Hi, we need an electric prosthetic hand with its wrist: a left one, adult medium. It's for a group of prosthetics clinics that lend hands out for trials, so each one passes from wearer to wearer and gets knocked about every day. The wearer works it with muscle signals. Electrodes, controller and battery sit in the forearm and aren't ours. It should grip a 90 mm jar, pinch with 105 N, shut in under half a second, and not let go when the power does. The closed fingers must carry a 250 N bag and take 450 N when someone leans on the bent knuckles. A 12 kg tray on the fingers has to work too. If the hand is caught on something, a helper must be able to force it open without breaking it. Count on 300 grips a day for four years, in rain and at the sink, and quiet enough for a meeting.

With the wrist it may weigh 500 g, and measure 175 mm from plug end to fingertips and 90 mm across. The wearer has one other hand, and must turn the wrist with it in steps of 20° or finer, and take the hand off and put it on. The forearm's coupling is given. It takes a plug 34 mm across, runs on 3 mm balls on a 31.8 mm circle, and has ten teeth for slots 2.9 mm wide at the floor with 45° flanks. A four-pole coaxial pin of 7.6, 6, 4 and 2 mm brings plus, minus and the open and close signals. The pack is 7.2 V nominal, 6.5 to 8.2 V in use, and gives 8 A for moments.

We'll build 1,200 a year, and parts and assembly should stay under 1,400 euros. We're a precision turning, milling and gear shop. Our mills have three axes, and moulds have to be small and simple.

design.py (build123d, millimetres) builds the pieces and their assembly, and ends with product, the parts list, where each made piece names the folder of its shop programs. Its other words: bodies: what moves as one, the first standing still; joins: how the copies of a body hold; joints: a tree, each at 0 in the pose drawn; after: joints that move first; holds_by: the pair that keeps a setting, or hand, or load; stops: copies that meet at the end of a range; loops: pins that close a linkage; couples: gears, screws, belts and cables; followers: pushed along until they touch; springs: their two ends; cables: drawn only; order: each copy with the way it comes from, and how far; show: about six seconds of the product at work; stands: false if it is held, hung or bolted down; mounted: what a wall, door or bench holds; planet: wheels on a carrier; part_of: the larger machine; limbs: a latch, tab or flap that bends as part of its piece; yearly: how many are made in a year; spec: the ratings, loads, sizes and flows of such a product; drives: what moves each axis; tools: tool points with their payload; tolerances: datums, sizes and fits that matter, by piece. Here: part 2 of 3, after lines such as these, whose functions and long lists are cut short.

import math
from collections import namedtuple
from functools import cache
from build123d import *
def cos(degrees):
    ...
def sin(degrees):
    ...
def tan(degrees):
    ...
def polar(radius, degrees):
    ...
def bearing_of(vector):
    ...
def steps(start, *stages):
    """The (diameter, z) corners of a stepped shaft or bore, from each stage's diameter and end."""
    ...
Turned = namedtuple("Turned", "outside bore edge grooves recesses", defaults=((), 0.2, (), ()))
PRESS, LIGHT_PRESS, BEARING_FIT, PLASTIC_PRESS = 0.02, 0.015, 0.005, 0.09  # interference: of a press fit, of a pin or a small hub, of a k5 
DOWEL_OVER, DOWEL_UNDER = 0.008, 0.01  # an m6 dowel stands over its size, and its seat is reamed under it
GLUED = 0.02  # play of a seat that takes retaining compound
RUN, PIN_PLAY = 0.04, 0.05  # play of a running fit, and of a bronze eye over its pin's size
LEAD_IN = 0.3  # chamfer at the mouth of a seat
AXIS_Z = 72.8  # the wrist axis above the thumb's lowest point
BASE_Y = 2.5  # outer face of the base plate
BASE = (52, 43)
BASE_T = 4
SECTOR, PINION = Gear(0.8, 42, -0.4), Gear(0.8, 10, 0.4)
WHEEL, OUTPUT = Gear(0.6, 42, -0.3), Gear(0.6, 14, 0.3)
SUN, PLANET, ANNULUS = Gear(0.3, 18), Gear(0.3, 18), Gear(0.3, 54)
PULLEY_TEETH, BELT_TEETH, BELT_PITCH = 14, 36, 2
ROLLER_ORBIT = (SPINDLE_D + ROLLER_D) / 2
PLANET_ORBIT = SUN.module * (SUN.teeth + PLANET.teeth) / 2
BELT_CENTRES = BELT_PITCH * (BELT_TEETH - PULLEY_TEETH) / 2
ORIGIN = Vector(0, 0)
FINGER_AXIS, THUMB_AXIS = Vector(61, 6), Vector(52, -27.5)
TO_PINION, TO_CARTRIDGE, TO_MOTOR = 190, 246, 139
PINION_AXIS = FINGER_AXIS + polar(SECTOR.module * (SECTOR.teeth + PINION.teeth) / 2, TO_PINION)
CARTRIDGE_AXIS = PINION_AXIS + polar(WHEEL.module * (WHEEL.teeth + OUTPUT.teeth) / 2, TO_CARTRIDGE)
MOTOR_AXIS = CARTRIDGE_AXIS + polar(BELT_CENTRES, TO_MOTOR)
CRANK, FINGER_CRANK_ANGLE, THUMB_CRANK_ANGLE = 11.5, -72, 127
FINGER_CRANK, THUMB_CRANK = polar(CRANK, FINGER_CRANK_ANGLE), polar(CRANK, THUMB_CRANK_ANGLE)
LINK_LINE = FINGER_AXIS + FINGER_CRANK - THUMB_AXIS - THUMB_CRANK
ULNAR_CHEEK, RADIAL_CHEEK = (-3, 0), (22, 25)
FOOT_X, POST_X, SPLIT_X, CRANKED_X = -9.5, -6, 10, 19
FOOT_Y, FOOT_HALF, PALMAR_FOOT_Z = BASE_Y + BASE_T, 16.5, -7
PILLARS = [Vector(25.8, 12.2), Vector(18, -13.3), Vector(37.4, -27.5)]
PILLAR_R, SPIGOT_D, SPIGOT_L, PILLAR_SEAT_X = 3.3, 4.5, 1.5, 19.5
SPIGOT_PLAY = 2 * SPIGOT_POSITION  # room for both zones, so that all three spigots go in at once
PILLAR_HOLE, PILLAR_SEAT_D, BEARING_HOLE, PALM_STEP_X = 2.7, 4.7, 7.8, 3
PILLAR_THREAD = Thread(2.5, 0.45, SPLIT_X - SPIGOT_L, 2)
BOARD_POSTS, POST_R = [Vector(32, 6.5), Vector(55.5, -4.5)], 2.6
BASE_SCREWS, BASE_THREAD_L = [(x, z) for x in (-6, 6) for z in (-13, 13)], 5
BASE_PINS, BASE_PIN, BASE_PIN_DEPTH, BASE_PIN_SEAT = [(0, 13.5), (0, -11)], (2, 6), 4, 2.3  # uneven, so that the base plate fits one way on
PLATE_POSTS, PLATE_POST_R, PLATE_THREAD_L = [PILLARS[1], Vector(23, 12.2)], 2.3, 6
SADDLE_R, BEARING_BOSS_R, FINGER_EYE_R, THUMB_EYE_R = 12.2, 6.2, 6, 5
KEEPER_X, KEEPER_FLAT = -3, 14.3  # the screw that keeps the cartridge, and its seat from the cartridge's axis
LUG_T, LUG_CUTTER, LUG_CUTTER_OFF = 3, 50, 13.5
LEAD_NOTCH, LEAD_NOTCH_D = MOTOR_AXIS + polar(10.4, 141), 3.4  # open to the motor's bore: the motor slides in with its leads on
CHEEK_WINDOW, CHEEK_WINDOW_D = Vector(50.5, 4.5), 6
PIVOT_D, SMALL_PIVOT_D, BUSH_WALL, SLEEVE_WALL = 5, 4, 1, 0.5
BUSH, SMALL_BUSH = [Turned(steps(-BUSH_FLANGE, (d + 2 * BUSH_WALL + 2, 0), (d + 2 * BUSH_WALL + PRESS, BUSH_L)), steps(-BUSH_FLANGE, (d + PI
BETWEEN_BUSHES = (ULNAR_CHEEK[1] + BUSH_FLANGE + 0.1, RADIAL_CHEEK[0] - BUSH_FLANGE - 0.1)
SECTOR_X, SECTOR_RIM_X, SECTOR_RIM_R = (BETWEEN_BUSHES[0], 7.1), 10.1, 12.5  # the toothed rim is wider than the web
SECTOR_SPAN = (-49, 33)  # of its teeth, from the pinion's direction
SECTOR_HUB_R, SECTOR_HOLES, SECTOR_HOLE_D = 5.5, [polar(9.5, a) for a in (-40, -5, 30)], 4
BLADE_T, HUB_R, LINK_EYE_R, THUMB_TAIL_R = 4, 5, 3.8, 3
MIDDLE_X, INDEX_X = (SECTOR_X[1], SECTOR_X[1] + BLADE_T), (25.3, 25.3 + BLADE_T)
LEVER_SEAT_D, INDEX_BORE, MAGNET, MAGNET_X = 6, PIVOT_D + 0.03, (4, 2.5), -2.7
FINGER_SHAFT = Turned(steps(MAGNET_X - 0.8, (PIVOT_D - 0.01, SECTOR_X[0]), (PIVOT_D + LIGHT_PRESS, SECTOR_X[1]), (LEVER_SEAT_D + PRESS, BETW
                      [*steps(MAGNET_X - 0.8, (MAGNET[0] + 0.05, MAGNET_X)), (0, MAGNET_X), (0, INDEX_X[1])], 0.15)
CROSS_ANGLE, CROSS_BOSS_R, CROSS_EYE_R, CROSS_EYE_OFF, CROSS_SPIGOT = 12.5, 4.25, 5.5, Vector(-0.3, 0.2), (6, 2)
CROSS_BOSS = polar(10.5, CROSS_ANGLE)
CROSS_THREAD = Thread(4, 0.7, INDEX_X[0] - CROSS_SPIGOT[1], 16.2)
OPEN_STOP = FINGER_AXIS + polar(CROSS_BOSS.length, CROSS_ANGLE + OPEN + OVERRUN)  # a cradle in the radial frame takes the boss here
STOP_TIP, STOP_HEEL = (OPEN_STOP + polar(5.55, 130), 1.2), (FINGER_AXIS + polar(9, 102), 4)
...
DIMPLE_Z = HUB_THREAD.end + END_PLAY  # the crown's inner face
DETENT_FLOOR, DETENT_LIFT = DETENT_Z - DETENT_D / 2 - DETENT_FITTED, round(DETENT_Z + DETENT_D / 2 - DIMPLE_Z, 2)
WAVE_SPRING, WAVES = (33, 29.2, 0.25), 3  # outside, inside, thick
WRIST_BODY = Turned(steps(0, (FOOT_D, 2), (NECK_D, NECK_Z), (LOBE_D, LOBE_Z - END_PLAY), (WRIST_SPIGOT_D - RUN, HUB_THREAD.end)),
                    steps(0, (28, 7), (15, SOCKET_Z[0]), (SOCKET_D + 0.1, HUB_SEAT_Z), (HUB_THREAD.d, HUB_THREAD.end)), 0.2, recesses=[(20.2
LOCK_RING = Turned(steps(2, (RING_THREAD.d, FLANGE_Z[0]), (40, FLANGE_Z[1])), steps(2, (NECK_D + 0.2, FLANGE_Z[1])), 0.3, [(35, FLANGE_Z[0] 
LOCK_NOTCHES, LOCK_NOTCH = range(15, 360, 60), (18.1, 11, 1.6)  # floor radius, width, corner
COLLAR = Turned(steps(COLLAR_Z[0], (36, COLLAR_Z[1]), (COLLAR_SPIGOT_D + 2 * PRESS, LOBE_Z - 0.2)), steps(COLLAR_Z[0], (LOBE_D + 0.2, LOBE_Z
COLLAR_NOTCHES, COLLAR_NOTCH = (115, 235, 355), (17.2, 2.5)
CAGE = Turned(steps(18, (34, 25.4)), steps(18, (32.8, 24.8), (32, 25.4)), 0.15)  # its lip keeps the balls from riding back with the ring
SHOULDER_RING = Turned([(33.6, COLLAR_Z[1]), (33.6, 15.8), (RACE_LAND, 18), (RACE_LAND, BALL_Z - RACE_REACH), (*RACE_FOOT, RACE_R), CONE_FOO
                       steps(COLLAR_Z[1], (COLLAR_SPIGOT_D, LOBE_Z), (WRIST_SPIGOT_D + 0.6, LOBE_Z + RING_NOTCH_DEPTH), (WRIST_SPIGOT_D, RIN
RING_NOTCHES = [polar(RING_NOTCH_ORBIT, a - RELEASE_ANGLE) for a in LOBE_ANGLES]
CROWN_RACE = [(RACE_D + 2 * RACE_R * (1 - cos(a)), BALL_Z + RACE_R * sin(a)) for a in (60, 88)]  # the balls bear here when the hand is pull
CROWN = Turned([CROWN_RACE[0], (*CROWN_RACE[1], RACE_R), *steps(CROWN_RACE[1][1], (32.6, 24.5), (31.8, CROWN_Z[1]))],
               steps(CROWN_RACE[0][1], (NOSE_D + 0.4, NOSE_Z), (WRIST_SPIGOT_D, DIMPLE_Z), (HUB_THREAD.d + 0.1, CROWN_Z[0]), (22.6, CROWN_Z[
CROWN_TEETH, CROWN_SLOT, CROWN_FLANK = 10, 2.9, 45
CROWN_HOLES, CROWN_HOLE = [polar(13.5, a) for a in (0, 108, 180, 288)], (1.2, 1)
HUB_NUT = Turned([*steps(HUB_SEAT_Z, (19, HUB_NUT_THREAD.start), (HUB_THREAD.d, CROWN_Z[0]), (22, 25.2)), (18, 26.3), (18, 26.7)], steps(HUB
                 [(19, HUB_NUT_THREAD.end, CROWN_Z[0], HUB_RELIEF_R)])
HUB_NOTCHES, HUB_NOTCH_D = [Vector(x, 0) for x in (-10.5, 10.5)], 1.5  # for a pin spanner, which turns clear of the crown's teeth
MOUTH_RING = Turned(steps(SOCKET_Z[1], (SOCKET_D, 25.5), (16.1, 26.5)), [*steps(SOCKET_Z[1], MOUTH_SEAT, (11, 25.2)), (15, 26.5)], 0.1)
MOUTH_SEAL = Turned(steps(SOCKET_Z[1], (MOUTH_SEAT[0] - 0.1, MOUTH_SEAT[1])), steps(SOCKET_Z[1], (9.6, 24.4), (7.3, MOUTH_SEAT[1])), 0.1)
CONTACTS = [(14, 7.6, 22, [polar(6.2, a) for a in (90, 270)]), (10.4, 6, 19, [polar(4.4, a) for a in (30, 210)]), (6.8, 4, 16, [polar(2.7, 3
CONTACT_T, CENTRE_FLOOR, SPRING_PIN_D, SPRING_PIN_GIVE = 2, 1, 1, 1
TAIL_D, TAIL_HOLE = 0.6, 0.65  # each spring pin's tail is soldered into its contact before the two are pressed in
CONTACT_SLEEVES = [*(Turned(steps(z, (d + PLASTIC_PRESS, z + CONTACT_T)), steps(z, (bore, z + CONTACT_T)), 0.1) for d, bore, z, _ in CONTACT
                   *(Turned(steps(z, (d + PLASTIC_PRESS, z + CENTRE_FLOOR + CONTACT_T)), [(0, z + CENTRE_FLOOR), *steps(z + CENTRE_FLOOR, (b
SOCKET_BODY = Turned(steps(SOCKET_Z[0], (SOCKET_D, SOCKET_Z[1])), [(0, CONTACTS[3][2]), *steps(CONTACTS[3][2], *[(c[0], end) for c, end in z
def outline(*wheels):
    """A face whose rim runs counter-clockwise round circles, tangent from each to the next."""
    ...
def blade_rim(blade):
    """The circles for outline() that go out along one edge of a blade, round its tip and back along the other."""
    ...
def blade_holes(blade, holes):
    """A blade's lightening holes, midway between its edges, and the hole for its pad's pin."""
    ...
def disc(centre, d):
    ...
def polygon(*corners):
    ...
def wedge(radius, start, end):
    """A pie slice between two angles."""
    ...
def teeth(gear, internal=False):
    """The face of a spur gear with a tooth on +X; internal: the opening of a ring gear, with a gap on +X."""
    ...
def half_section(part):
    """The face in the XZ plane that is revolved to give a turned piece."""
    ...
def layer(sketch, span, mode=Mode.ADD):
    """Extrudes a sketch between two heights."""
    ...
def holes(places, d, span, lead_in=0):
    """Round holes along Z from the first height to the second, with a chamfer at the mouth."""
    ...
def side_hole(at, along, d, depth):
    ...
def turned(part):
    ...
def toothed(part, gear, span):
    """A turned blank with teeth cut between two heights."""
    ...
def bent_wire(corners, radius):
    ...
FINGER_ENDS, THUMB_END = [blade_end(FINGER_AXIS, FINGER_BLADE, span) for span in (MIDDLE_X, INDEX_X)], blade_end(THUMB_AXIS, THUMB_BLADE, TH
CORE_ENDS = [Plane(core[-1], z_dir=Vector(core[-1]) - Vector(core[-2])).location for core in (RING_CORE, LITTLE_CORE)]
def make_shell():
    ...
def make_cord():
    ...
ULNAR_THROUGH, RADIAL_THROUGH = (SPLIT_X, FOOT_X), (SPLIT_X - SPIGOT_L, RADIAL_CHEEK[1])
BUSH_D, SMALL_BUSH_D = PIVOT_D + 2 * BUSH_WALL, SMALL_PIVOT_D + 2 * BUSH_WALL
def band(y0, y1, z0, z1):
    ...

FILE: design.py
KEEPER_BOSS = [(CARTRIDGE_AXIS + Vector(KEEPER_FLAT - 2, z), 2) for z in (-3.5, 3)]


def ulnar_rim():
    return outline((Vector(FOOT_Y + 1, 1 - FOOT_HALF), 1), (Vector(15.5, -FOOT_HALF - 6.3), -6), (PILLARS[2], PILLAR_R), KEEPER_BOSS[0], (CARTRIDGE_AXIS + Vector(KEEPER_FLAT + 3.2, 3.1), -3.2),
                   (BOARD_POSTS[1], POST_R), (FINGER_AXIS, FINGER_EYE_R), (Vector(46, 31), -20), (Vector(31.5, 12.8), POST_R), (Vector(FOOT_Y + 1, FOOT_HALF - 1), 1))


def make_ulnar_frame():
    rim, (dorsal, palmar, _) = ulnar_rim(), PILLARS
    step = CARTRIDGE_AXIS.Y - SADDLE_R - 0.2
    beam = rim & outline((Vector(0, 14), PILLAR_R), (dorsal, PILLAR_R), (dorsal + Vector(0, 8), PILLAR_R), (Vector(0, 20), PILLAR_R))  # from the dorsal foot over the motor
    with BuildPart() as half:
        layer(rim, ULNAR_CHEEK)
        layer(beam, (0, SPLIT_X))
        layer(beam & band(0, PLATE_POSTS[1].X + 2.5, 0, 20), (FOOT_X, 0))
        layer(rim & band(0, palmar.X + 3, -25, PALMAR_FOOT_Z), ULNAR_THROUGH)  # palmar foot
        layer(rim & band(0, CARTRIDGE_AXIS.X, -30, PALMAR_FOOT_Z), (POST_X, 0))
        layer(rim & polygon((0, PALMAR_FOOT_Z), (CARTRIDGE_AXIS.X, PALMAR_FOOT_Z), (CARTRIDGE_AXIS.X, -19), (50, -19), (50, -35), (0, -35)), (0, SPLIT_X))  # saddle under the cartridge
        layer(outline((CARTRIDGE_AXIS, SADDLE_R), *KEEPER_BOSS) & rim, (POST_X, ULNAR_CHEEK[0]))  # ring round it
        layer(band(0, 60, -40, step), (FOOT_X, PALM_STEP_X), Mode.SUBTRACT)  # room for the palm's skin
        for post in BOARD_POSTS:
            layer(disc(post, 2 * POST_R), (POST_X, 0))
        holes([MOTOR_AXIS], MOTOR_BORE, ULNAR_THROUGH)
        holes([LEAD_NOTCH], LEAD_NOTCH_D, ULNAR_THROUGH)
        holes([CARTRIDGE_AXIS], HOUSING_D + RUN, (POST_X, SPLIT_X), LEAD_IN)
        holes([FINGER_AXIS, PINION_AXIS], BUSH_D, ULNAR_CHEEK[::-1], LEAD_IN)
        holes(PILLARS, SPIGOT_D, (SPLIT_X, SPLIT_X - SPIGOT_L), LEAD_IN)
        holes(PILLARS, PILLAR_THREAD.d, (PILLAR_THREAD.start, PILLAR_THREAD.end))
        holes(BOARD_POSTS, 2, (POST_X, 0))
        holes(PLATE_POSTS, 2, (FOOT_X, FOOT_X + PLATE_THREAD_L))
        holes([CHEEK_WINDOW], CHEEK_WINDOW_D, ULNAR_CHEEK)
        for x, z in BASE_SCREWS:
            side_hole((FOOT_Y, z, x), (1, 0, 0), 3, BASE_THREAD_L)
        for x, z in BASE_PINS:
            side_hole((FOOT_Y, z, x), (1, 0, 0), BASE_PIN[0], BASE_PIN_DEPTH)
        side_hole(CARTRIDGE_AXIS + Vector(0, 0, KEEPER_X), (1, 0, 0), 2.5, KEEPER_FLAT)
    return half.part


def radial_rim():
    dorsal, palmar, thumb = PILLARS
    return outline((palmar, PILLAR_R), (Vector(25, -26), -7), (thumb, PILLAR_R), (THUMB_AXIS, THUMB_EYE_R), (Vector(65, -13), -11), (FINGER_AXIS, FINGER_EYE_R),
                   (OPEN_STOP, -CROSS_BOSS_R), STOP_TIP, STOP_HEEL, (Vector(42, 28.5), -17.5), (dorsal, PILLAR_R), (MOTOR_AXIS, -8.5))


def make_radial_frame():
    dorsal, palmar, thumb = PILLARS
    rim, (inner, outer) = radial_rim(), RADIAL_CHEEK
    crank = outline((CARTRIDGE_AXIS, BEARING_BOSS_R), (PINION_AXIS, -7), (Vector(34.5, 18), 2), (Vector(5, 18), 2), (Vector(5, -24), 2), (Vector(22, -24), 2))
    cheek = outline((CARTRIDGE_AXIS, BEARING_BOSS_R + 1), (Vector(30, -36), 2), (Vector(80, -36), 2), (Vector(80, 24), 2), (Vector(38, 24), 2), (PINION_AXIS, 11))
    with BuildPart() as half:
        layer(rim & cheek, RADIAL_CHEEK)
        layer(rim & crank, (CRANKED_X, inner))  # the plate steps in toward the wrist
        layer(outline((thumb, PILLAR_R), (THUMB_AXIS, THUMB_EYE_R)), (SPLIT_X, inner))
        for pillar in PILLARS:
            layer(disc(pillar, 2 * PILLAR_R), (SPLIT_X, inner))
            layer(disc(pillar, SPIGOT_D - SPIGOT_PLAY), (SPLIT_X - SPIGOT_L + 0.2, SPLIT_X))
        layer(disc(THUMB_AXIS + Vector(LUG_CUTTER_OFF, 0), LUG_CUTTER), (SPLIT_X + LUG_T, inner), Mode.SUBTRACT)  # fork for the thumb
        holes([FINGER_AXIS], BUSH_D, RADIAL_CHEEK, LEAD_IN)
        holes([PINION_AXIS], SMALL_BUSH_D, RADIAL_CHEEK, LEAD_IN)
        holes([CARTRIDGE_AXIS], B684[1] - BEARING_FIT, (CRANKED_X, CRANKED_X + B684[2]), LEAD_IN)
        holes([CARTRIDGE_AXIS], BEARING_HOLE, (CRANKED_X, outer))
        holes([THUMB_AXIS], SMALL_PIVOT_D, RADIAL_THROUGH)
        holes(PILLARS, PILLAR_HOLE, RADIAL_THROUGH)
        holes(PILLARS, PILLAR_SEAT_D, (outer, PILLAR_SEAT_X))
        holes([THUMB_AXIS + THUMB_CRANK], LINK_PINS[1], RADIAL_CHEEK)  # way in for the link's pin
        holes([CHEEK_WINDOW], CHEEK_WINDOW_D, RADIAL_CHEEK)
    return half.part


def make_bush():
    return turned(BUSH)


def make_small_bush():
    return turned(SMALL_BUSH)


# ---- Fingers, thumb and link

def in_sector(point):
    """A point of the fingers as the sector has it, whose +X points at the pinion."""
    return point.rotate(Axis.Z, -TO_PINION)


def sector_blank():
    tip, (first, last) = tip_d(SECTOR) / 2, SECTOR_SPAN
    fan = [(polar(tip, first + 2), 0.5), (polar(2 * tip, (first + last) / 2), 0.5), (polar(tip, last - 2), 0.5)]
    web = outline(*fan, (polar(15, 62), -5), (in_sector(FINGER_CRANK), LINK_EYE_R), (ORIGIN, SECTOR_HUB_R)) & disc(ORIGIN, 2 * tip)
    with BuildPart() as blank:
        layer(web, SECTOR_X)
        layer((web & wedge(2 * tip, first - 25, last + 20)).cut(disc(ORIGIN, 2 * SECTOR_RIM_R)), (SECTOR_X[1], SECTOR_RIM_X))
    return blank.part


def make_sector():
    with BuildPart() as sector:
        add(sector_blank())
        layer(disc(ORIGIN, tip_d(SECTOR) + 2).cut(Rot(0, 0, 180 / SECTOR.teeth) * teeth(SECTOR)), (SECTOR_X[0], SECTOR_RIM_X), Mode.SUBTRACT)
        holes([ORIGIN], PIVOT_D, SECTOR_X[::-1], LEAD_IN)
        holes([in_sector(FINGER_CRANK)], LINK_PINS[1] - DOWEL_UNDER, SECTOR_X[::-1], LEAD_IN)
        holes(SECTOR_HOLES, SECTOR_HOLE_D, SECTOR_X)
    return sector.part


def make_finger_shaft():
    return turned(FINGER_SHAFT)


def fork_centre(crank):
    return crank.normalized() * (CRANK + FORK_CUTTER_OFF)


def make_middle_lever():
    root = [(ORIGIN, HUB_R), (FINGER_CRANK, LINK_EYE_R)]
    with BuildPart() as lever:
        layer(outline(*root, (Vector(17.5, -7), -6), *blade_rim(FINGER_BLADE)), MIDDLE_X)
        layer(outline(*root, (LITTLE_CORE_AT, 3), (CROSS_BOSS, CROSS_BOSS_R)), (MIDDLE_X[0], BETWEEN_BUSHES[1]))
        layer(disc(CROSS_BOSS, 2 * CROSS_BOSS_R), (BETWEEN_BUSHES[1], INDEX_X[0]))
        layer(disc(fork_centre(FINGER_CRANK), FORK_CUTTER), FORK_X, Mode.SUBTRACT)
        holes([ORIGIN], LEVER_SEAT_D, (MIDDLE_X[0], BETWEEN_BUSHES[1]), LEAD_IN)
        holes([FINGER_CRANK], LINK_PINS[1] - DOWEL_UNDER, (BETWEEN_BUSHES[1], MIDDLE_X[0]), LEAD_IN)
        holes([CROSS_BOSS], CROSS_SPIGOT[0], (INDEX_X[0], CROSS_THREAD.start), LEAD_IN)
        holes([CROSS_BOSS], CROSS_THREAD.d, (CROSS_THREAD.start, CROSS_THREAD.end))
        layer(outline((LITTLE_CORE_AT, CORE_SLOT / 2), (RING_CORE_AT, CORE_SLOT / 2)), (MIDDLE_X[0], MIDDLE_X[0] + CORE_DEPTH), Mode.SUBTRACT)
        for at, d in blade_holes(FINGER_BLADE, FINGER_HOLES):
            holes([at], d, MIDDLE_X)
    return lever.part


def make_index_lever():
    eye = (CROSS_BOSS + CROSS_EYE_OFF, CROSS_EYE_R)  # the blade is widest round its screw
    with BuildPart() as lever:
        layer(outline((ORIGIN, HUB_R), eye, *blade_rim(FINGER_BLADE), eye), INDEX_X)
        layer(disc(CROSS_BOSS, CROSS_SPIGOT[0] - GLUED), (CROSS_THREAD.start + 0.2, INDEX_X[0]))
        holes([ORIGIN], INDEX_BORE, INDEX_X, LEAD_IN)
        holes([CROSS_BOSS], 4.2, (INDEX_X[1], CROSS_THREAD.start), 2.38)  # countersunk for ISO 10642 M4
        for at, d in blade_holes(FINGER_BLADE, FINGER_HOLES):
            holes([at], d, INDEX_X)
    return lever.part


def make_thumb_lever():
    hub, tail = (ORIGIN, THUMB_BLADE[0][1]), (THUMB_CRANK, THUMB_TAIL_R)
    with BuildPart() as lever:
        layer(outline(hub, *blade_rim(THUMB_BLADE)), THUMB_X)
        layer(outline(hub, tail), THUMB_HUB_X)
        layer(disc(fork_centre(THUMB_CRANK), FORK_CUTTER), FORK_X, Mode.SUBTRACT)
        holes([ORIGIN], SMALL_BUSH_D, THUMB_HUB_X, LEAD_IN)
        holes([THUMB_CRANK], LINK_PINS[0], THUMB_HUB_X[::-1], LEAD_IN)
        for at, d in blade_holes(THUMB_BLADE, THUMB_HOLES):
            holes([at], d, THUMB_X)
    return lever.part


def make_link_pin():
    return turned(LINK_PIN)


def make_link():
    far, waist = Vector(LINK_LINE.length, 0), 40
    span = (0, LINK_X[1] - LINK_X[0])
    with BuildPart() as link:
        layer(outline((ORIGIN, THUMB_TAIL_R), (far / 2 - Vector(0, waist + LINK_WAIST / 2), -waist), (far, LINK_EYE_R), (far / 2 + Vector(0, waist + LINK_WAIST / 2), -waist)), span)
        for at, pin in zip((ORIGIN, far), LINK_PINS):
            holes([at], pin + PIN_PLAY, span)
    return link.part


def tang_socket(pad, extra=0):
    """The room in a pad for its blade's end, and for a sensor on the gripping edge."""
    _, skirt = pad
    with BuildPart() as socket:
        for z in (-skirt, TANG_R):
            with BuildSketch(Plane.XY.offset(z)):
                with Locations((0, extra / 2)):
                    Rectangle(BLADE_T, 2 * (TANG_R - z * sin(TANG_TAPER)) + extra)
        loft()
    return socket.part


def pad_body(pad):
    d, skirt = pad
    with BuildPart() as body:
        with BuildSketch(Plane.XZ):
            with BuildLine():
                Polyline((d / 2, 0), (d / 2 + 0.15, -skirt), (0, -skirt), (0, d / 2))
                RadiusArc((0, d / 2), (d / 2, 0), d / 2)
            make_face()
        revolve(axis=Axis.Z)
    return body.part


def pad_pin_hole():
    return Solid.make_cylinder(PAD_PIN[0] / 2, 60, Plane((-30, 0, -PAD_PIN_BACK), z_dir=(1, 0, 0)))


def make_finger_pad():
    with BuildPart() as pad:
        add(pad_body(FINGER_PAD))
        add([tang_socket(FINGER_PAD), pad_pin_hole()], mode=Mode.SUBTRACT)
    return pad.part


def make_thumb_pad():
    with BuildPart() as pad:
        add(pad_body(THUMB_PAD))
        add([tang_socket(THUMB_PAD, SENSOR[1]), pad_pin_hole()], mode=Mode.SUBTRACT)
    return pad.part


def make_core_tip():
    with BuildPart() as tip:
        add(pad_body(CORE_TIP))
        holes([ORIGIN], CORE_D + 0.05, (-CORE_TIP[1], 0))
    return tip.part


def bow_corners():
    """The passive fingers' wire, from the ring finger's tip through the middle lever's slot to the little finger's."""
    floor = MIDDLE_X[0] + CORE_DEPTH - CORE_D / 2
    return [Vector(corner) for corner in (*RING_CORE[::-1], (floor, *RING_CORE[0][1:]), (floor, *LITTLE_CORE[0][1:]), *LITTLE_CORE)]


def make_finger_bow():
    corners = bow_corners()
    with BuildPart() as wire:
        with BuildSketch(Plane(corners[0], z_dir=corners[1] - corners[0])):
            Circle(CORE_D / 2)
        sweep(path=bent_wire(corners, CORE_BEND))
    return wire.part


def make_thumb_pin():
    return turned(THUMB_PIN)


# ---- Pinion shaft and slip clutch

def square(size):
    return band(-size / 2, size / 2, -size / 2, size / 2)


def hexagon(flats):
    return polygon(*[polar(flats / 2 / cos(30), a) for a in range(0, 360, 60)])


def make_pinion_shaft():
    with BuildPart() as shaft:
        add(toothed(PINION_SHAFT, PINION, PINION_X))
        with BuildSketch(Plane.XZ, Plane.YZ):  # four flats that run out in a radius
            with Locations((0, SQUARE_X[0])), GridLocations(SQUARE + 4, 0, 2, 1):
                RectangleRounded(4, 12, SQUARE_FILLET, align=(Align.CENTER, Align.MIN))
        extrude(amount=SHAFT_D, both=True, mode=Mode.SUBTRACT)
    return shaft.part


def make_spur_wheel():
    return toothed(SPUR_WHEEL, WHEEL, WHEEL_X)

def make_clutch_hub():
    with BuildPart() as hub:
        revolve(half_section(CLUTCH_HUB), Axis.Z)
        layer(square(HUB_SQUARE), (PINION_X[1], NUT_X[1]), Mode.SUBTRACT)
        layer(disc(ORIGIN, CONE_D).cut(hexagon(HUB_FLATS)), HEXAGON_X, Mode.SUBTRACT)
    return hub.part


def make_clutch_disc():
    with BuildPart() as cone_disc:
        revolve(half_section(CLUTCH_DISC), Axis.Z)
        layer(hexagon(HUB_FLATS + RUN), HEXAGON_X, Mode.SUBTRACT)
    return cone_disc.part


def make_clutch_nut():
    with BuildPart() as nut:
        revolve(half_section(CLUTCH_NUT), Axis.Z)
        layer(hexagon(NUT_FLATS), NUT_X, Mode.INTERSECT)
    return nut.part


# ---- Drive cartridge

def thirds(radius):
    return [polar(radius, a) for a in (0, 120, 240)]


def make_cartridge_housing():
    with BuildPart() as housing:
        revolve(half_section(HOUSING), Axis.Z)
        side_hole((HOUSING_D / 2, 0, KEEPER_X), (-1, 0, 0), *KEEPER_HOLE)
    return housing.part


def in_plate(point):
    """A point of the frame as the motor plate has it: from the cartridge's axis, with +X toward the motor."""
    return (point - CARTRIDGE_AXIS).rotate(Axis.Z, -TO_MOTOR)


PLATE_MOTOR, PLATE_SCREWS = Vector(BELT_CENTRES, 0), [in_plate(post) for post in PLATE_POSTS]


def lug_slots():
    return [(polar(start, a), polar(end, a), wide, span) for wide, start, end, span in LUG_SLOTS for a in LUG_ANGLES]


def make_motor_plate():
    """Its pilot slides into the housing, and two posts set it square on the frame."""
    top, (palmar, dorsal) = PLATE_X[1] + PLATE_SPIGOT, PLATE_SCREWS
    palmar_ear, dorsal_ear = ((polar(LUG_EAR_OFF, a), LUG_EAR_R) for a in LUG_ANGLES)
    with BuildPart() as plate:
        layer(outline(palmar_ear, (ORIGIN, HOUSING_D / 2), dorsal_ear, (in_plate(Vector(36.5, 6.5)), -8.3), (dorsal, PLATE_POST_R), (PLATE_MOTOR, MOTOR_D / 2), (palmar, PLATE_POST_R)), PLATE_X)
        layer(disc(ORIGIN, TRACK_SEAT_D - RUN), (PLATE_X[1], top))
        for post in PLATE_SCREWS:
            layer(disc(post, 2 * PLATE_POST_R), (PLATE_X[1], FOOT_X))
        for start, end, wide, span in lug_slots():
            layer(outline((start, wide / 2), (end, wide / 2)), span, Mode.SUBTRACT)
        holes([ORIGIN], B683[1] + GLUED, (PLATE_X[0], PLATE_X[0] + B683[2]), LEAD_IN)
        holes([ORIGIN], PLATE_HOLE, (PLATE_X[0], top))
        holes([PLATE_MOTOR], MOTOR_PILOT + RUN, PLATE_X)
        holes([PLATE_MOTOR + at for at in MOTOR_SCREWS], 2.2, PLATE_X, 1.14)  # countersunk for ISO 10642 M2
        holes(PLATE_SCREWS, 2.2, (PLATE_X[0], FOOT_X))
    return plate.part


GUARD_INSIDE = PULLEY_X[1] - PULLEY_X[0] + GUARD_GAP


def guard_form(grown):
    """The room round belt and pulleys, grown by a wall."""
    with BuildPart() as form:
        extrude(outline((ORIGIN, GUARD_R + grown), (-PLATE_MOTOR, GUARD_R + grown)), amount=GUARD_INSIDE + grown, dir=(0, 0, 1), taper=COVER_DRAFT)
        fillet(form.faces().sort_by(Axis.Z)[-1].edges(), GUARD_GAP + grown)
    return form.part


def make_belt_guard():
    """Seen from the little finger's side, so its X is the motor plate's turned round."""
    palmar, dorsal = (Vector(-at.X, at.Y) for at in PLATE_SCREWS)
    rim = GUARD_R + GUARD_WALL + 0.5
    with BuildPart() as guard:
        add(guard_form(GUARD_WALL))
        layer(outline((ORIGIN, rim), (palmar, PLATE_POST_R), (-PLATE_MOTOR, rim), (dorsal, PLATE_POST_R)), (0, GUARD_FLANGE))
        add(guard_form(0), mode=Mode.SUBTRACT)
        holes([palmar, dorsal], 2.3, (0, GUARD_FLANGE))
    return guard.part


def make_friction_ring():
    wide, high, blend = TRACK_LUG
    with BuildPart() as ring:
        revolve(half_section(FRICTION_RING), Axis.Z)
        for side in (-1, 1):
            layer(band(side * wide / 2, side * SEAT_D, -SEAT_D, SEAT_D), (TRACK_X[0] - high, TRACK_X[0]), Mode.SUBTRACT)
        fillet(ring.edges().filter_by(Axis.Y).group_by(Axis.Z)[-1], blend)
    return ring.part


def make_roller():
    return turned(ROLLER)


def make_roller_sleeve():
    return turned(ROLLER_SLEEVE)


def make_axle():
    return turned(AXLE)


def make_sun_spindle():
    return turned(SPINDLE)


def make_lock_driver():
    """Two dogs, whose faces lie flat on the spring's tangs and pull the coil off its bore."""
    face = TANG_ANGLE + LOST_MOTION
    with BuildPart() as driver:
        revolve(half_section(LOCK_DRIVER), Axis.Z)
        for gap in (Pos(-LOCK_WIRE / 2 / sin(face), 0) * wedge(10, -face, face), wedge(10, DOG_END, 360 - DOG_END)):
            layer(gap, (DRIVER_X[1], DOG_TOP), Mode.SUBTRACT)
        holes(thirds(ROLLER_ORBIT), AXLE_D, DRIVER_X)
    return driver.part


def make_lock_rotor():
    """One wing between the tangs: turned by the load, it spreads the coil against its bore."""
    corner, face = 1.1, TANG_ANGLE - LOST_MOTION
    root = ROTOR_HUB_D / 2 + corner
    blend, far = face + math.degrees(math.asin((corner - LOCK_WIRE / 2) / root)), face - math.degrees(math.asin(LOCK_WIRE / 2 / 9))
    hub = outline((ORIGIN, ROTOR_HUB_D / 2 - 0.01), (polar(root, -blend), -corner), (polar(9, -far), 0.01), (Vector(12, 0), 1), (polar(9, far), 0.01), (polar(root, blend), -corner))
    with BuildPart() as rotor:
        revolve(half_section(LOCK_ROTOR), Axis.Z)
        layer(disc(ORIGIN, 30).cut(hub), (DRIVER_X[1], LOCK_BEARING_X), Mode.SUBTRACT)
    return rotor.part


LOCK_COIL_R = (LOCK_D - LOCK_WIRE) / 2
LOCK_SWEEP = 360 * (LOCK_TURNS + 1) - 2 * TANG_ANGLE
LOCK_COIL_X = LOCK_X[0] + 0.6
TANG_LEAD = math.degrees(math.asin(TANG_BEND / (LOCK_COIL_R - TANG_BEND)))


def make_lock_spring():
    """A coil that bears on the housing's bore, with a tang bent inward at each end."""
    wound = LOCK_SWEEP - 2 * TANG_LEAD
    rise = Vector(0, 0, LOCK_PITCH * wound / 360)
    coil = Edge.make_helix(LOCK_PITCH, rise.Z, LOCK_COIL_R, (0, 0, LOCK_COIL_X)).rotate(Axis.Z, TANG_ANGLE + TANG_LEAD)
    knee, lift = math.sqrt((LOCK_COIL_R - TANG_BEND) ** 2 - TANG_BEND ** 2), Vector(0, 0, LOCK_COIL_X)
    with BuildPart() as spring:
        with BuildLine() as path:
            first = Line(polar(TANG_TIP_R, TANG_ANGLE) + lift, polar(knee, TANG_ANGLE) + lift)
            TangentArc(first @ 1, coil @ 0, tangent=first % 1)
            add(coil)
            last = Line(polar(knee, -TANG_ANGLE) + lift + rise, polar(TANG_TIP_R, -TANG_ANGLE) + lift + rise)
            TangentArc(last @ 0, coil @ 1, tangent=-(last % 0))
        with BuildSketch(Plane(first @ 0, x_dir=(0, 0, 1), z_dir=first % 0)):
            Rectangle(LOCK_WIRE, LOCK_WIRE)
        sweep(path=path.wire(), is_frenet=True)
    return spring.part


def make_sun_gear():
    return toothed(SUN_GEAR, SUN, PLANET_X)


def make_planet():
    return toothed(PLANET_GEAR, PLANET, PLANET_X)


def make_ring_gear():
    with BuildPart() as ring:
        revolve(half_section(ANNULUS_RING), Axis.Z)
        layer(teeth(ANNULUS, internal=True), ANNULUS_X, Mode.SUBTRACT)
    return ring.part


def make_carrier():
    with BuildPart() as carrier:
        revolve(half_section(CARRIER), Axis.Z)
        holes(thirds(PLANET_ORBIT), AXLE_D, CARRIER_X)
        side_hole(polar(-B684[0], OUTPUT_TURN) + Vector(0, 0, CROSS_PIN_X), polar(1, OUTPUT_TURN), CROSS_PIN[0] - DOWEL_UNDER, 2 * B684[0])
    return carrier.part


def make_end_cap():
    return turned(END_CAP)


def make_output_pinion():
    wide, floor = OUTPUT_SLOT
    with BuildPart() as pinion:
        add(toothed(OUTPUT_PINION, OUTPUT, OUTPUT_X))
        layer(band(-OUTPUT_HUB_D, OUTPUT_HUB_D, -wide / 2, wide / 2), (floor, OUTPUT_HUB_X), Mode.SUBTRACT)
    return pinion.part


# ---- Boards and cover

def board_rim(grown=0):
    return outline(*[(centre, r + grown) for centre, r in BOARD_RIM])


def tabbed_rim():
    return outline(*BOARD_RIM[:-1], *BOARD_TAB, BOARD_RIM[-1])


def make_main_board():
    with BuildPart() as board:
        layer(tabbed_rim(), (0, BOARD_T))
        holes(BOARD_HOLES, 2.2, (0, BOARD_T))
    return board.part


def plug_rim(ways, room=0):
    half, latch = PLUG_PITCH * (ways - 1) / 2 + PLUG_SIDE + room, PLUG_LATCH[0] / 2 + room
    front, back, reach = -PLUG_SIDE - room, PLUG_BACK + room, PLUG_LATCH[1] + room / 2
    return polygon((-half, front), (half, front), (half, back), (latch, back), (latch, reach), (-latch, reach), (-latch, back), (-half, back))


COVER_INSIDE = BOARD_T + COVER_ROOM
COVER_TOP = COVER_INSIDE + COVER_WALL


def drafted_rim(grown, top):
    """The board's outline grown at its underside and leaning in toward the top."""
    return Solid.make_loft([(Pos(0, 0, z) * board_rim(grown - z * sin(COVER_DRAFT))).outer_wire() for z in (0, top)], ruled=True)


def make_board_cover():
    with BuildPart() as cover:
        add(drafted_rim(COVER_GAP + COVER_WALL, COVER_TOP))
        add(drafted_rim(COVER_GAP, COVER_INSIDE), mode=Mode.SUBTRACT)
        for hole in BOARD_HOLES:
            add(Solid.make_cone(COVER_BOSS_D / 2, COVER_BOSS_D / 2 + 0.1, COVER_ROOM, Plane(hole + Vector(0, 0, BOARD_T))))
        holes(BOARD_HOLES, 2.3, (0, COVER_TOP))
        with BuildSketch(Plane.XY.offset(COVER_INSIDE)) as windows:  # windows for the plugs
            add([Pos(SUPPLY_PLUG) * plug_rim(4, PLUG_ROOM), Location(MOTOR_PLUG, 180) * plug_rim(2, PLUG_ROOM)])
            with Locations(THUMB_PLUG + THUMB_PLUG_OFF):
                Rectangle(THUMB_PLUG_SIZE[0] + 2 * PLUG_ROOM, THUMB_PLUG_SIZE[1] + 2 * PLUG_ROOM)
            fillet(windows.vertices(), PLUG_ROOM / 2)
        extrude(amount=COVER_WALL, mode=Mode.SUBTRACT)
        with BuildSketch():  # notch for the button's tab
            with Locations(BUTTON):
                Rectangle(TAB_NOTCH[0], 6)
        extrude(amount=TAB_NOTCH[1], mode=Mode.SUBTRACT)
        with BuildSketch():  # ribs beside the button
            with Locations((BUTTON.X, sum(BUTTON_GUARD) / 2)), GridLocations(TAB_NOTCH[0] + COVER_WALL + 0.4, 0, 2, 1):
                RectangleRounded(COVER_WALL, BUTTON_GUARD[1] - BUTTON_GUARD[0], 0.4)
        extrude(amount=TAB_NOTCH[1], taper=COVER_DRAFT)
        add(Solid.make_cone(COVER_RELIEF_R, COVER_RELIEF_R + 0.1, COVER_TOP, Plane(in_board(CARTRIDGE_AXIS))), mode=Mode.SUBTRACT)
    return cover.part


def contact_rim():
    left, right = CONTACT_SCREWS
    rim = (ORIGIN, CONTACT_BOARD_D / 2)
    return outline((right, CONTACT_EAR_R), rim, (polar(9.8, 102), -2), (CONTACT_LEADS[-1], 1.5), (CONTACT_LEADS[0], 1.5), (left, CONTACT_EAR_R), rim)


def make_contact_board():
    with BuildPart() as board:
        layer(contact_rim(), (0, BOARD_T))
        holes(CONTACT_SCREWS, CONTACT_HOLE, (0, BOARD_T))
        holes(CONTACT_LEADS, LEAD_HOLE, (0, BOARD_T))
    return board.part


def make_insulator():
    with BuildPart() as film:
        layer(contact_rim(), (0, FILM_T))
        layer(Location(LEADS_AT, LEAD_ANGLE) * band(-1.3, 2.3, -4.8, 4.8), (0, FILM_T), Mode.SUBTRACT)  # notch for the leads
        holes(CONTACT_SCREWS, CONTACT_HOLE, (0, FILM_T))
    return film.part


# ---- Wrist

def make_base_plate():
    with BuildPart() as plate:
        revolve(half_section(BASE_BLANK), Axis.Z)
        with BuildSketch(Plane.XY.offset(-BASE_T)):
            Ellipse(BASE[0] / 2, BASE[1] / 2)
        extrude(amount=BASE_T + RING_THREAD.end, mode=Mode.INTERSECT)
        with BuildSketch(Plane.XY.offset(-BASE_T)) as pockets:
            Ellipse(BASE_POCKET[0] / 2, BASE_POCKET[1] / 2)
            Rectangle(2 * BASE_RIB + 2.6, BASE[1], mode=Mode.SUBTRACT)
            fillet(pockets.vertices().filter_by(lambda v: abs(v.Y) > 1), 2.2)
            with Locations(Location(LEAD_WINDOW_AT + polar(LEAD_CHANNEL / 2, LEAD_ANGLE), LEAD_ANGLE - 90)):
                RectangleRounded(LEAD_WINDOW[0], LEAD_WINDOW[1] + LEAD_CHANNEL, LEAD_WINDOW[1] / 2)
        extrude(amount=BASE_POCKET_DEPTH, mode=Mode.SUBTRACT)
        with BuildSketch():  # window for the leads
            with Locations(Location(LEAD_WINDOW_AT, LEAD_ANGLE - 90)):
                SlotOverall(*LEAD_WINDOW)
        extrude(amount=-BASE_T, mode=Mode.SUBTRACT)
        holes([Vector(at) for at in BASE_SCREWS], 3.2, (0, -BASE_T))
        holes(CONTACT_SCREWS, 1.6, (0, -BASE_T))
        holes([Vector(at) for at in BASE_PINS], BASE_PIN[0] + 0.05, (-BASE_T, BASE_PIN_SEAT - BASE_T), LEAD_IN)
    return plate.part


def lobed_rim():
    """The spigot with its lobes, each blended in by a radius."""
    with BuildSketch() as rim:
        Circle(LOBE_ROOT_D / 2)
        with Locations([polar(LOBE_D / 2 - LOBE_R - 0.05, a) for a in LOBE_ANGLES]):
            Circle(LOBE_R)
        fillet(rim.vertices().filter_by(lambda v: abs(Vector(v).length - LOBE_ROOT_D / 2) < 0.01), LOBE_BLEND)
    return rim.sketch


def make_wrist_body():
    lobes = lobed_rim()
    with BuildPart() as body:
        revolve(half_section(WRIST_BODY), Axis.Z)
        with BuildSketch():  # notches that sit over the base screws' heads and take the wrist's torque
            for at in map(Vector, BASE_SCREWS):
                with Locations(Location(at, bearing_of(at))):
                    Rectangle(10, FOOT_NOTCH[0])
        extrude(amount=FOOT_NOTCH[1], mode=Mode.SUBTRACT)
        layer(disc(ORIGIN, NECK_D).cut(lobes), (LOBE_Z - RELEASE, LOBE_Z), Mode.SUBTRACT)
        holes(DETENTS, DETENT_HOLE, (HUB_THREAD.end, DETENT_FLOOR))
    return body.part


def make_lock_ring():
    floor, wide, corner = LOCK_NOTCH
    with BuildPart() as ring:
        revolve(half_section(LOCK_RING), Axis.Z)
        with BuildSketch(Plane.XY.offset(FLANGE_Z[0])):  # notches for the spanner
            with PolarLocations(floor + 3, len(LOCK_NOTCHES), LOCK_NOTCHES[0]):
                RectangleRounded(6, wide, corner)
        extrude(amount=FLANGE_Z[1] - FLANGE_Z[0], mode=Mode.SUBTRACT)
    return ring.part


def make_collar():
    floor, wide = COLLAR_NOTCH
    with BuildPart() as collar:
        revolve(half_section(COLLAR), Axis.Z)
        holes([polar(floor + wide / 2, a) for a in COLLAR_NOTCHES], wide, COLLAR_Z)
    return collar.part


def make_shoulder_ring():
    with BuildPart() as ring:
        revolve(half_section(SHOULDER_RING), Axis.Z)
        holes(RING_NOTCHES, RING_NOTCH_D, (LOBE_Z, LOBE_Z + RING_NOTCH_DEPTH))
        for side in (-1, 1):  # two dogs stay
            layer(band(side * RING_DOG_W / 2, side * NOSE_D, -NOSE_D, NOSE_D), (NOSE_Z, RING_DOG_Z), Mode.SUBTRACT)
    return ring.part


def make_detent_spring():
    with BuildPart() as spring:
        layer(disc(ORIGIN, DETENT_SPRING_D).cut(disc(ORIGIN, DETENT_SPRING_D - 2 * DETENT_WIRE)), (0, DETENT_FITTED))
    return spring.part


def ball_angles():
    return [90 + 360 / BALLS * k for k in range(BALLS)]


def make_ball_cage():
    with BuildPart() as cage:
        revolve(half_section(CAGE), Axis.Z)
        for a in ball_angles():
            side_hole(polar(BALL_ORBIT - 1, a) + Vector(0, 0, BALL_Z), polar(1, a), BALL_HOLE, 4)
    return cage.part


def make_crown():
    floor, top = CROWN_Z
    spread = (top - floor) * tan(CROWN_FLANK)
    slot = polygon((9, -CROWN_SLOT / 2, floor), (9, CROWN_SLOT / 2, floor), (9, CROWN_SLOT / 2 + spread, top), (9, -CROWN_SLOT / 2 - spread, top))
    with BuildPart() as crown:
        revolve(half_section(CROWN), Axis.Z)
        for k in range(CROWN_TEETH):
            extrude(Rot(0, 0, k * 360 / CROWN_TEETH) * slot, amount=9, dir=polar(1, k * 360 / CROWN_TEETH), mode=Mode.SUBTRACT)
        holes(CROWN_HOLES, CROWN_HOLE[0], (floor, floor - CROWN_HOLE[1]))
        holes(DOG_HOLES, DOG_HOLE_D, (CROWN_RACE[0][1], RING_DOG_Z + 0.2))
        for at in DIMPLES:
            add(Solid.make_cone(DIMPLE_D / 2, 0, DIMPLE_D / 2, Plane(at + Vector(0, 0, DIMPLE_Z))), mode=Mode.SUBTRACT)
    return crown.part


def make_hub_nut():
    with BuildPart() as nut:
        revolve(half_section(HUB_NUT), Axis.Z)
        holes(HUB_NOTCHES, HUB_NOTCH_D, (CROWN_Z[0], HUB_NUT.outside[-1][1]))
    return nut.part


def make_socket_body():
    with BuildPart() as body:
        revolve(half_section(SOCKET_BODY), Axis.Z)
        for _, _, floor, pins in CONTACTS:
            holes(pins, SPRING_PIN_D, (floor, SOCKET_Z[0]))
    return body.part


def make_mouth_ring():
    return turned(MOUTH_RING)


def make_mouth_seal():
    return turned(MOUTH_SEAL)


def contact(k):
    _, _, floor, pins = CONTACTS[k]
    with BuildPart() as sleeve:
        revolve(half_section(CONTACT_SLEEVES[k]), Axis.Z)
        holes(pins, TAIL_HOLE, (floor, floor + CONTACT_T))
    return sleeve.part


def make_minus_contact():
    return contact(0)


def make_plus_contact():
    return contact(1)


def make_signal_contact():
    return contact(2)


def make_centre_contact():
    return contact(3)


# ---- Bought parts

def screw(head, d, length, key, sunk=0):
    """A socket screw from the (diameter, z) corners of its head."""
    top = head[-1][1]
    with BuildPart() as part:
        revolve(half_section(Turned([(0.8 * d, -length), (d, 0.1 * d - length), (d, -sunk), *head], edge=0.15)), Axis.Z)
        with BuildSketch(Plane.XY.offset(top)):
            RegularPolygon(key / 2, 6, major_radius=False)
        extrude(amount=-0.45 * d, mode=Mode.SUBTRACT)
    return part.part


def cap_screw(d, length):  # ISO 4762
    across, key = {2: (3.8, 1.5), 2.5: (4.5, 2)}[d]
    return screw(steps(0, (across, d)), d, length, key)


def countersunk_screw(d, length):  # ISO 10642
    return screw([(2.24 * d, 0)], d, length, {2: 1.3, 4: 2.5}[d], 0.62 * d)


def button_screw():  # ISO 7380 M3 x 8
    return screw([(5.7, 0), (5.7, 0.3), (4.6, 1.2), (2.8, 1.65)], 3, 8, 2)


def pan_screw():  # ISO 7045 M1.6 x 4
    return screw([(3.2, 0), (3.2, 0.6), (2.2, 1.3)], 1.6, 4, 1)


def pin(d, length):
    return turned(Turned(steps(0, (d, length)), edge=0.08 * d))


def dowel(d, length):  # ISO 8734
    return pin(d + DOWEL_OVER, length)


def bearing_ring(size, inner):
    bore, outside, wide = size
    land, groove, (gap, play) = bore + 0.32 * (outside - bore), bore + 0.18 * (outside - bore), (0, 0.03) if inner else (0.1, 0)
    race = steps(0, (land + gap, wide / 3 - play), (groove + gap, 2 * wide / 3 + play), (land + gap, wide))
    return turned(Turned(race, steps(0, (bore, wide)), 0.1) if inner else Turned(steps(0, (outside, wide)), race, 0.1))

def make_e_clip():
    with BuildPart() as clip:
        with BuildSketch():
            Circle(3.5)
            Circle(CLIP_GROOVE / 2, mode=Mode.SUBTRACT)
            Polygon((0, -1.35), (1, -1.35), (4, -2.4), (4, 2.4), (1, 1.35), (0, 1.35), align=None, mode=Mode.SUBTRACT)
        extrude(amount=CLIP_T)
    return clip.part


def make_disc_spring():
    outside, inside, thick, high = DISC_SPRING
    with BuildPart() as spring:
        revolve(polygon((outside / 2, 0, 0), (outside / 2, 0, thick), (inside / 2, 0, high), (inside / 2, 0, high - thick)), Axis.Z)
    return spring.part


def make_thrust_washer():
    outside, inside, thick = THRUST_WASHER
    return turned(Turned(steps(0, (outside, thick)), steps(0, (inside, thick)), 0.05))


def make_motor_fuse():
    """A chip between two nickel tabs, whose ends are bent up: one lies against the motor's tag, the other takes the lead."""
    wide, long, thick = FUSE
    with BuildPart() as fuse:
        layer(band(-wide / 2, wide / 2, -(FUSE_SPAN + long) / 2, -(FUSE_SPAN - long) / 2), (0, thick))
        layer(band(-MOTOR_TAG[0] / 2, MOTOR_TAG[0] / 2, -FUSE_SPAN, 0), (0, FUSE_TAB))
        for end in (0, FUSE_TAB - FUSE_SPAN):
            layer(band(-MOTOR_TAG[0] / 2, MOTOR_TAG[0] / 2, end - FUSE_TAB, end), (0, MOTOR_TAG[2]))
    return fuse.part


def make_motor_case():
    with BuildPart() as case:
        revolve(half_section(Turned(steps(-1.5, (MOTOR_PILOT, 0), (MOTOR_D, MOTOR_L)), steps(-1.5, (MOTOR_SHAFT + RUN, 4), (13, MOTOR_L - 4), (MOTOR_SHAFT + RUN, MOTOR_L)), 0.3)), Axis.Z)
        holes(MOTOR_SCREWS, MOTOR_THREAD.d, (MOTOR_THREAD.start, MOTOR_THREAD.end))
        with BuildSketch(Plane.XY.offset(MOTOR_L)):  # solder tags
            with Locations([at.rotate(Axis.Z, -TO_MOTOR) for at in MOTOR_TAGS]):
                Rectangle(*MOTOR_TAG[:2], rotation=-TO_MOTOR)
        extrude(amount=MOTOR_TAG[2])
    return case.part


def make_motor_rotor():
    return turned(Turned(steps(PULLEY_X[0] - PLATE_X[1], (MOTOR_SHAFT, 4.05), (12.5, MOTOR_L - 4.05), (MOTOR_SHAFT, MOTOR_L - 0.5))))


PULLEY_D = PULLEY_TEETH * BELT_PITCH / math.pi - 0.5
BELT_X = (PULLEY_X[0] + 0.8, PULLEY_X[0] + 0.8 + BELT_W)


def pulley(bore, flanged):
    """Only the motor's pulley has flanges, so that the belt slides off the other."""
    start, end = BELT_X[0] - 0.2 if flanged else PULLEY_X[0], BELT_X[1] + 0.2
    rim = [(10.2, start), (PULLEY_D, end), (10.2, end + 0.6)] if flanged else [(PULLEY_D, end)]
    with BuildPart() as wheel:
        revolve(half_section(Turned(steps(PULLEY_X[0], *rim, (4.2, PULLEY_X[1])), steps(PULLEY_X[0], (bore - PRESS, PULLEY_X[1])), 0.1)), Axis.Z)
        holes([polar(PULLEY_D / 2 - 0.2, k * 360 / PULLEY_TEETH) for k in range(PULLEY_TEETH)], 1.1, (start, end))
    return wheel.part


def make_belt():
    loop = lambda r: outline((ORIGIN, r), (Vector(BELT_CENTRES, 0), r))
    with BuildPart() as belt:
        layer(loop(PULLEY_D / 2 + 0.63).cut(loop(PULLEY_D / 2)), BELT_X)
        for x in range(5, 19, BELT_PITCH):  # teeth of the free runs
            for side in (-1, 1):
                layer(disc(Vector(x, side * (PULLEY_D / 2 - 0.15)), 1.1), BELT_X)
    return belt.part


def block(long, wide, high):
    with BuildPart() as part:
        Box(long, wide, high, align=(Align.CENTER, Align.CENTER, Align.MIN))
    return part.part


def plug(ways):
    with BuildPart() as part:
        layer(plug_rim(ways), (0, PLUG_H))
    return part.part


def make_button_stem():
    wide, long, high = BUTTON_STEM
    with BuildPart() as stem:
        with BuildSketch(Plane.XZ.offset(-BUTTON_SIZE[1] / 2)):
            with Locations((0, BUTTON_SIZE[2] / 2)):
                Rectangle(wide, high)
        extrude(amount=-long)
    return stem.part


def lead_way(at):
    """A supply lead's way from the contact board through the base plate: one bend, and a straight run."""
    start, onward = at + Vector(0, 0, FILM_T), polar(sin(LEAD_TURN), LEAD_ANGLE) - Vector(0, 0, cos(LEAD_TURN))
    end = start + polar(LEAD_BEND * (1 - cos(LEAD_TURN)), LEAD_ANGLE) - Vector(0, 0, LEAD_BEND * sin(LEAD_TURN))
    return Wire([Edge.make_tangent_arc(start, (0, 0, -1), end), Edge.make_line(end, end + onward * 3.5)])


def make_potting():
    """Poured round the supply leads: it seals their window and takes their pull."""
    with BuildPart() as potting:
        with BuildSketch():
            with Locations(Location(LEAD_WINDOW_AT, LEAD_ANGLE - 90)):
                SlotOverall(*[size - 2 * GLUED for size in LEAD_WINDOW])
        extrude(amount=-BASE_T)
        for at, (d, _) in zip(CONTACT_LEADS, SUPPLY_LEADS):
            sweep(disc(at + Vector(0, 0, FILM_T), d + 0.1), lead_way(at), mode=Mode.SUBTRACT)
    return potting.part


def spring_pin(k):
    _, _, floor, (at, *_) = CONTACTS[k]
    return turned(Turned(steps(CONTACT_Z, (0.7, CONTACT_Z + 3), (SPRING_PIN_D + PRESS, floor), (TAIL_D, floor + (CONTACT_T if at.length else CENTRE_FLOOR))), edge=0.1))


def make_wave_spring():
    outside, inside, thick = WAVE_SPRING
    swing = (COLLAR_Z[0] - NECK_Z - thick) / 2
    rims = [Edge.make_spline([polar(d / 2, a) + Vector(0, 0, swing * (1 - cos(WAVES * a))) for a in range(0, 360, 10)], periodic=True) for d in (outside, inside)]
    with BuildPart() as spring:
        add(Solid.extrude(Face.make_surface_from_curves(*rims), (0, 0, thick)))
    return spring.part


def make_ball(d=BALL_D):
    with BuildPart() as ball:
        Sphere(d / 2)
    return ball.part


# ---- Placing

HAND = Pos(0, 0, AXIS_Z)
SIDE = HAND * Plane.YZ.location
WRIST_FACE = HAND * Plane.XZ.offset(-BASE_Y).location
BOARD = HAND * Plane((POST_X, FINGER_AXIS.X, FINGER_AXIS.Y), x_dir=(0, -1, 0), z_dir=(-1, 0, 0)).location
FLIP = Rot(180, 0, 0)
CRANK_PIN_L = 20
GAUGE, GAUGE_AT = (5, 2.5, 0.3), Vector(6.9, -7)


def side(at, x=0, turn=0):
    """A place in the mechanism: on the axis (y, z), at x across the hand."""
    return SIDE * Location((at.X, at.Y, x), (0, 0, turn))


def wrist(at, z=0):
    return WRIST_FACE * Pos(at.X, at.Y, z)


def xyz(place, *point):
    return [round(c, 2) for c in (place * Pos(*point)).position]


MOTOR_PLACE = side(MOTOR_AXIS, PLATE_X[1], TO_MOTOR)
PLATE_PLACE = side(CARTRIDGE_AXIS, 0, TO_MOTOR)
SENSOR_PLACE = HAND * THUMB_END * Rot(TANG_TAPER - 90, 0, 0) * Pos(0, SENSOR[0] / 2, TANG_R)
ROLLER_AXES = [CARTRIDGE_AXIS + at for at in thirds(ROLLER_ORBIT)]
PLANET_AXES = [CARTRIDGE_AXIS + at for at in thirds(PLANET_ORBIT)]

if __name__ == "__main__":
    small_bearings = [side(CARTRIDGE_AXIS, x) for x in (PLATE_X[0], LOCK_BEARING_X)]
    large_bearings = [side(CARTRIDGE_AXIS, x) for x in (CAP_X[0], CRANKED_X)]
    assembly = Compound(children=[
        HAND * make_shell(),  # Shell-1
        HAND * make_cord(),  # Cord-1
        SIDE * make_ulnar_frame(),  # Ulnar frame-1
        SIDE * make_radial_frame(),  # Radial frame-1
        *[side(at, PILLAR_SEAT_X) * cap_screw(2.5, 16) for at in PILLARS],  # Frame screw
        *[place * make_bush() for place in (side(FINGER_AXIS) * FLIP, side(PINION_AXIS) * FLIP, side(FINGER_AXIS, RADIAL_CHEEK[0]))],  # Bush
        *[place * make_small_bush() for place in (side(PINION_AXIS, RADIAL_CHEEK[0]), side(THUMB_AXIS, THUMB_HUB_X[0]), side(THUMB_AXIS, THUMB_HUB_X[1]) * FLIP)],  # Small bush
        side(FINGER_AXIS, 0, TO_PINION) * make_sector(),  # Sector-1
        side(FINGER_AXIS) * make_middle_lever(),  # Middle lever-1
        side(FINGER_AXIS) * make_index_lever(),  # Index lever-1
        side(FINGER_AXIS + CROSS_BOSS, INDEX_X[1]) * countersunk_screw(CROSS_THREAD.d, 12),  # Index screw-1
        side(FINGER_AXIS) * make_finger_shaft(),  # Finger shaft-1
        side(FINGER_AXIS, MAGNET_X - MAGNET[1]) * pin(*MAGNET),  # Magnet-1
        side(FINGER_AXIS + FINGER_CRANK, SECTOR_X[0]) * dowel(LINK_PINS[1], CRANK_PIN_L),  # Crank pin-1
        *[HAND * end * make_finger_pad() for end in FINGER_ENDS],  # Finger pad
        *[HAND * end * Pos(-PAD_PIN[1] / 2, 0, -PAD_PIN_BACK) * Rot(0, 90, 0) * pin(*PAD_PIN) for end in (*FINGER_ENDS, THUMB_END)],  # Pad pin
        HAND * make_finger_bow(),  # Finger bow-1
        *[HAND * end * make_core_tip() for end in CORE_ENDS],  # Core tip
        side(THUMB_AXIS + THUMB_CRANK, LINK_X[0], bearing_of(LINK_LINE)) * make_link(),  # Link-1
        side(THUMB_AXIS) * make_thumb_lever(),  # Thumb lever-1
        side(THUMB_AXIS + THUMB_CRANK) * make_link_pin(),  # Link pin-1
        side(THUMB_AXIS) * make_thumb_pin(),  # Thumb pin-1
        *[side(THUMB_AXIS, x, 180) * make_e_clip() for x in (SPLIT_X - CLIP_T - 0.05, RADIAL_CHEEK[1] + 0.05)],  # Clip
        HAND * THUMB_END * make_thumb_pad(),  # Thumb pad-1
        SENSOR_PLACE * block(BLADE_T, *SENSOR),  # Slip sensor-1
        side(THUMB_AXIS + GAUGE_AT, THUMB_X[0], bearing_of(THUMB_BLADE[1][0])) * FLIP * block(*GAUGE),  # Strain gauge-1
        side(PINION_AXIS, 0, TO_PINION - 180) * make_pinion_shaft(),  # Pinion shaft-1
        side(PINION_AXIS, 0, TO_CARTRIDGE + 180 / WHEEL.teeth) * make_spur_wheel(),  # Spur wheel-1
        side(PINION_AXIS, 0, TO_PINION - 180) * make_clutch_hub(),  # Clutch hub-1
        side(PINION_AXIS, 0, TO_PINION - 180) * make_clutch_disc(),  # Clutch disc-1
        side(PINION_AXIS, DISC_X) * make_thrust_washer(),  # Thrust washer-1
        *[side(PINION_AXIS, x) * make_disc_spring() for x in SPRINGS_X],  # Disc spring
        side(PINION_AXIS) * make_clutch_nut(),  # Clutch nut-1
        side(CARTRIDGE_AXIS) * make_cartridge_housing(),  # Cartridge housing-1
        side(CARTRIDGE_AXIS + Vector(KEEPER_FLAT, 0), KEEPER_X) * Rot(0, 90, 0) * cap_screw(2.5, 5),  # Keeper screw-1
        side(CARTRIDGE_AXIS) * make_end_cap(),  # End cap-1
        side(CARTRIDGE_AXIS, 0, OUTPUT_TURN) * make_output_pinion(),  # Output pinion-1
        side(CARTRIDGE_AXIS, CROSS_PIN_X, OUTPUT_TURN) * Pos(-CROSS_PIN[1] / 2, 0) * Rot(0, 90, 0) * dowel(*CROSS_PIN),  # Cross pin-1
        side(CARTRIDGE_AXIS) * make_carrier(),  # Carrier-1
        *[side(at, 0, 180 / PLANET.teeth) * make_planet() for at in PLANET_AXES],  # Planet
        side(CARTRIDGE_AXIS, 0, 180 / ANNULUS.teeth) * make_ring_gear(),  # Ring gear-1
        side(CARTRIDGE_AXIS) * make_sun_gear(),  # Sun gear-1
        side(CARTRIDGE_AXIS) * make_lock_rotor(),  # Lock rotor-1
        side(CARTRIDGE_AXIS) * make_lock_spring(),  # Lock spring-1
        side(CARTRIDGE_AXIS) * make_lock_driver(),  # Lock driver-1
        *[side(at) * make_roller() for at in ROLLER_AXES],  # Roller
        *[side(at) * make_roller_sleeve() for at in ROLLER_AXES],  # Roller sleeve
        *[side(at, x - AXLE_L) * make_axle() for axes, x in ((ROLLER_AXES, DRIVER_X[1]), (PLANET_AXES, CARRIER_X[1])) for at in axes],  # Axle
        PLATE_PLACE * make_friction_ring(),  # Friction ring-1
        side(CARTRIDGE_AXIS) * make_sun_spindle(),  # Sun spindle-1
        *[place * bearing_ring(B683, False) for place in small_bearings],  # Small bearing outer
        *[place * bearing_ring(B683, True) for place in small_bearings],  # Small bearing inner
        *[place * bearing_ring(B684, False) for place in large_bearings],  # Bearing outer
        *[place * bearing_ring(B684, True) for place in large_bearings],  # Bearing inner
        PLATE_PLACE * make_motor_plate(),  # Motor plate-1
        MOTOR_PLACE * make_motor_case(),  # Motor case-1
        MOTOR_PLACE * make_motor_rotor(),  # Motor rotor-1
        side(FUSE_AT, PLATE_X[1] + MOTOR_L) * make_motor_fuse(),  # Motor fuse-1
        *[MOTOR_PLACE * Pos(at.X, at.Y, PLATE_X[0] - PLATE_X[1]) * FLIP * countersunk_screw(2, 5) for at in MOTOR_SCREWS],  # Motor screw
        side(MOTOR_AXIS) * pulley(MOTOR_SHAFT, flanged=True),  # Motor pulley-1
        side(CARTRIDGE_AXIS) * pulley(B683[0], flanged=False),  # Spindle pulley-1
        PLATE_PLACE * make_belt(),  # Belt-1
        PLATE_PLACE * Pos(0, 0, PLATE_X[0]) * Rot(0, 180, 0) * make_belt_guard(),  # Belt guard-1
        *[side(at, PLATE_X[0] - GUARD_FLANGE) * FLIP * cap_screw(2, 16) for at in PLATE_POSTS],  # Plate screw
        BOARD * make_main_board(),  # Main board-1
        BOARD * make_board_cover(),  # Board cover-1
        *[BOARD * Pos(at.X, at.Y, COVER_TOP) * cap_screw(2, 10) for at in BOARD_HOLES],  # Board screw
        BOARD * Pos(SUPPLY_PLUG.X, SUPPLY_PLUG.Y, BOARD_T) * plug(4),  # Supply plug-1
        BOARD * Pos(MOTOR_PLUG.X, MOTOR_PLUG.Y, BOARD_T) * Rot(0, 0, 180) * plug(2),  # Motor plug-1
        BOARD * Pos(THUMB_PLUG + THUMB_PLUG_OFF) * Pos(0, 0, BOARD_T) * block(*THUMB_PLUG_SIZE),  # Thumb plug-1
        BOARD * Pos(BUTTON.X, BUTTON.Y, BOARD_T) * block(*BUTTON_SIZE),  # Button-1
        BOARD * Pos(BUTTON.X, BUTTON.Y, BOARD_T) * make_button_stem(),  # Button stem-1
        WRIST_FACE * make_base_plate(),  # Base plate-1
        WRIST_FACE * make_potting(),  # Potting-1
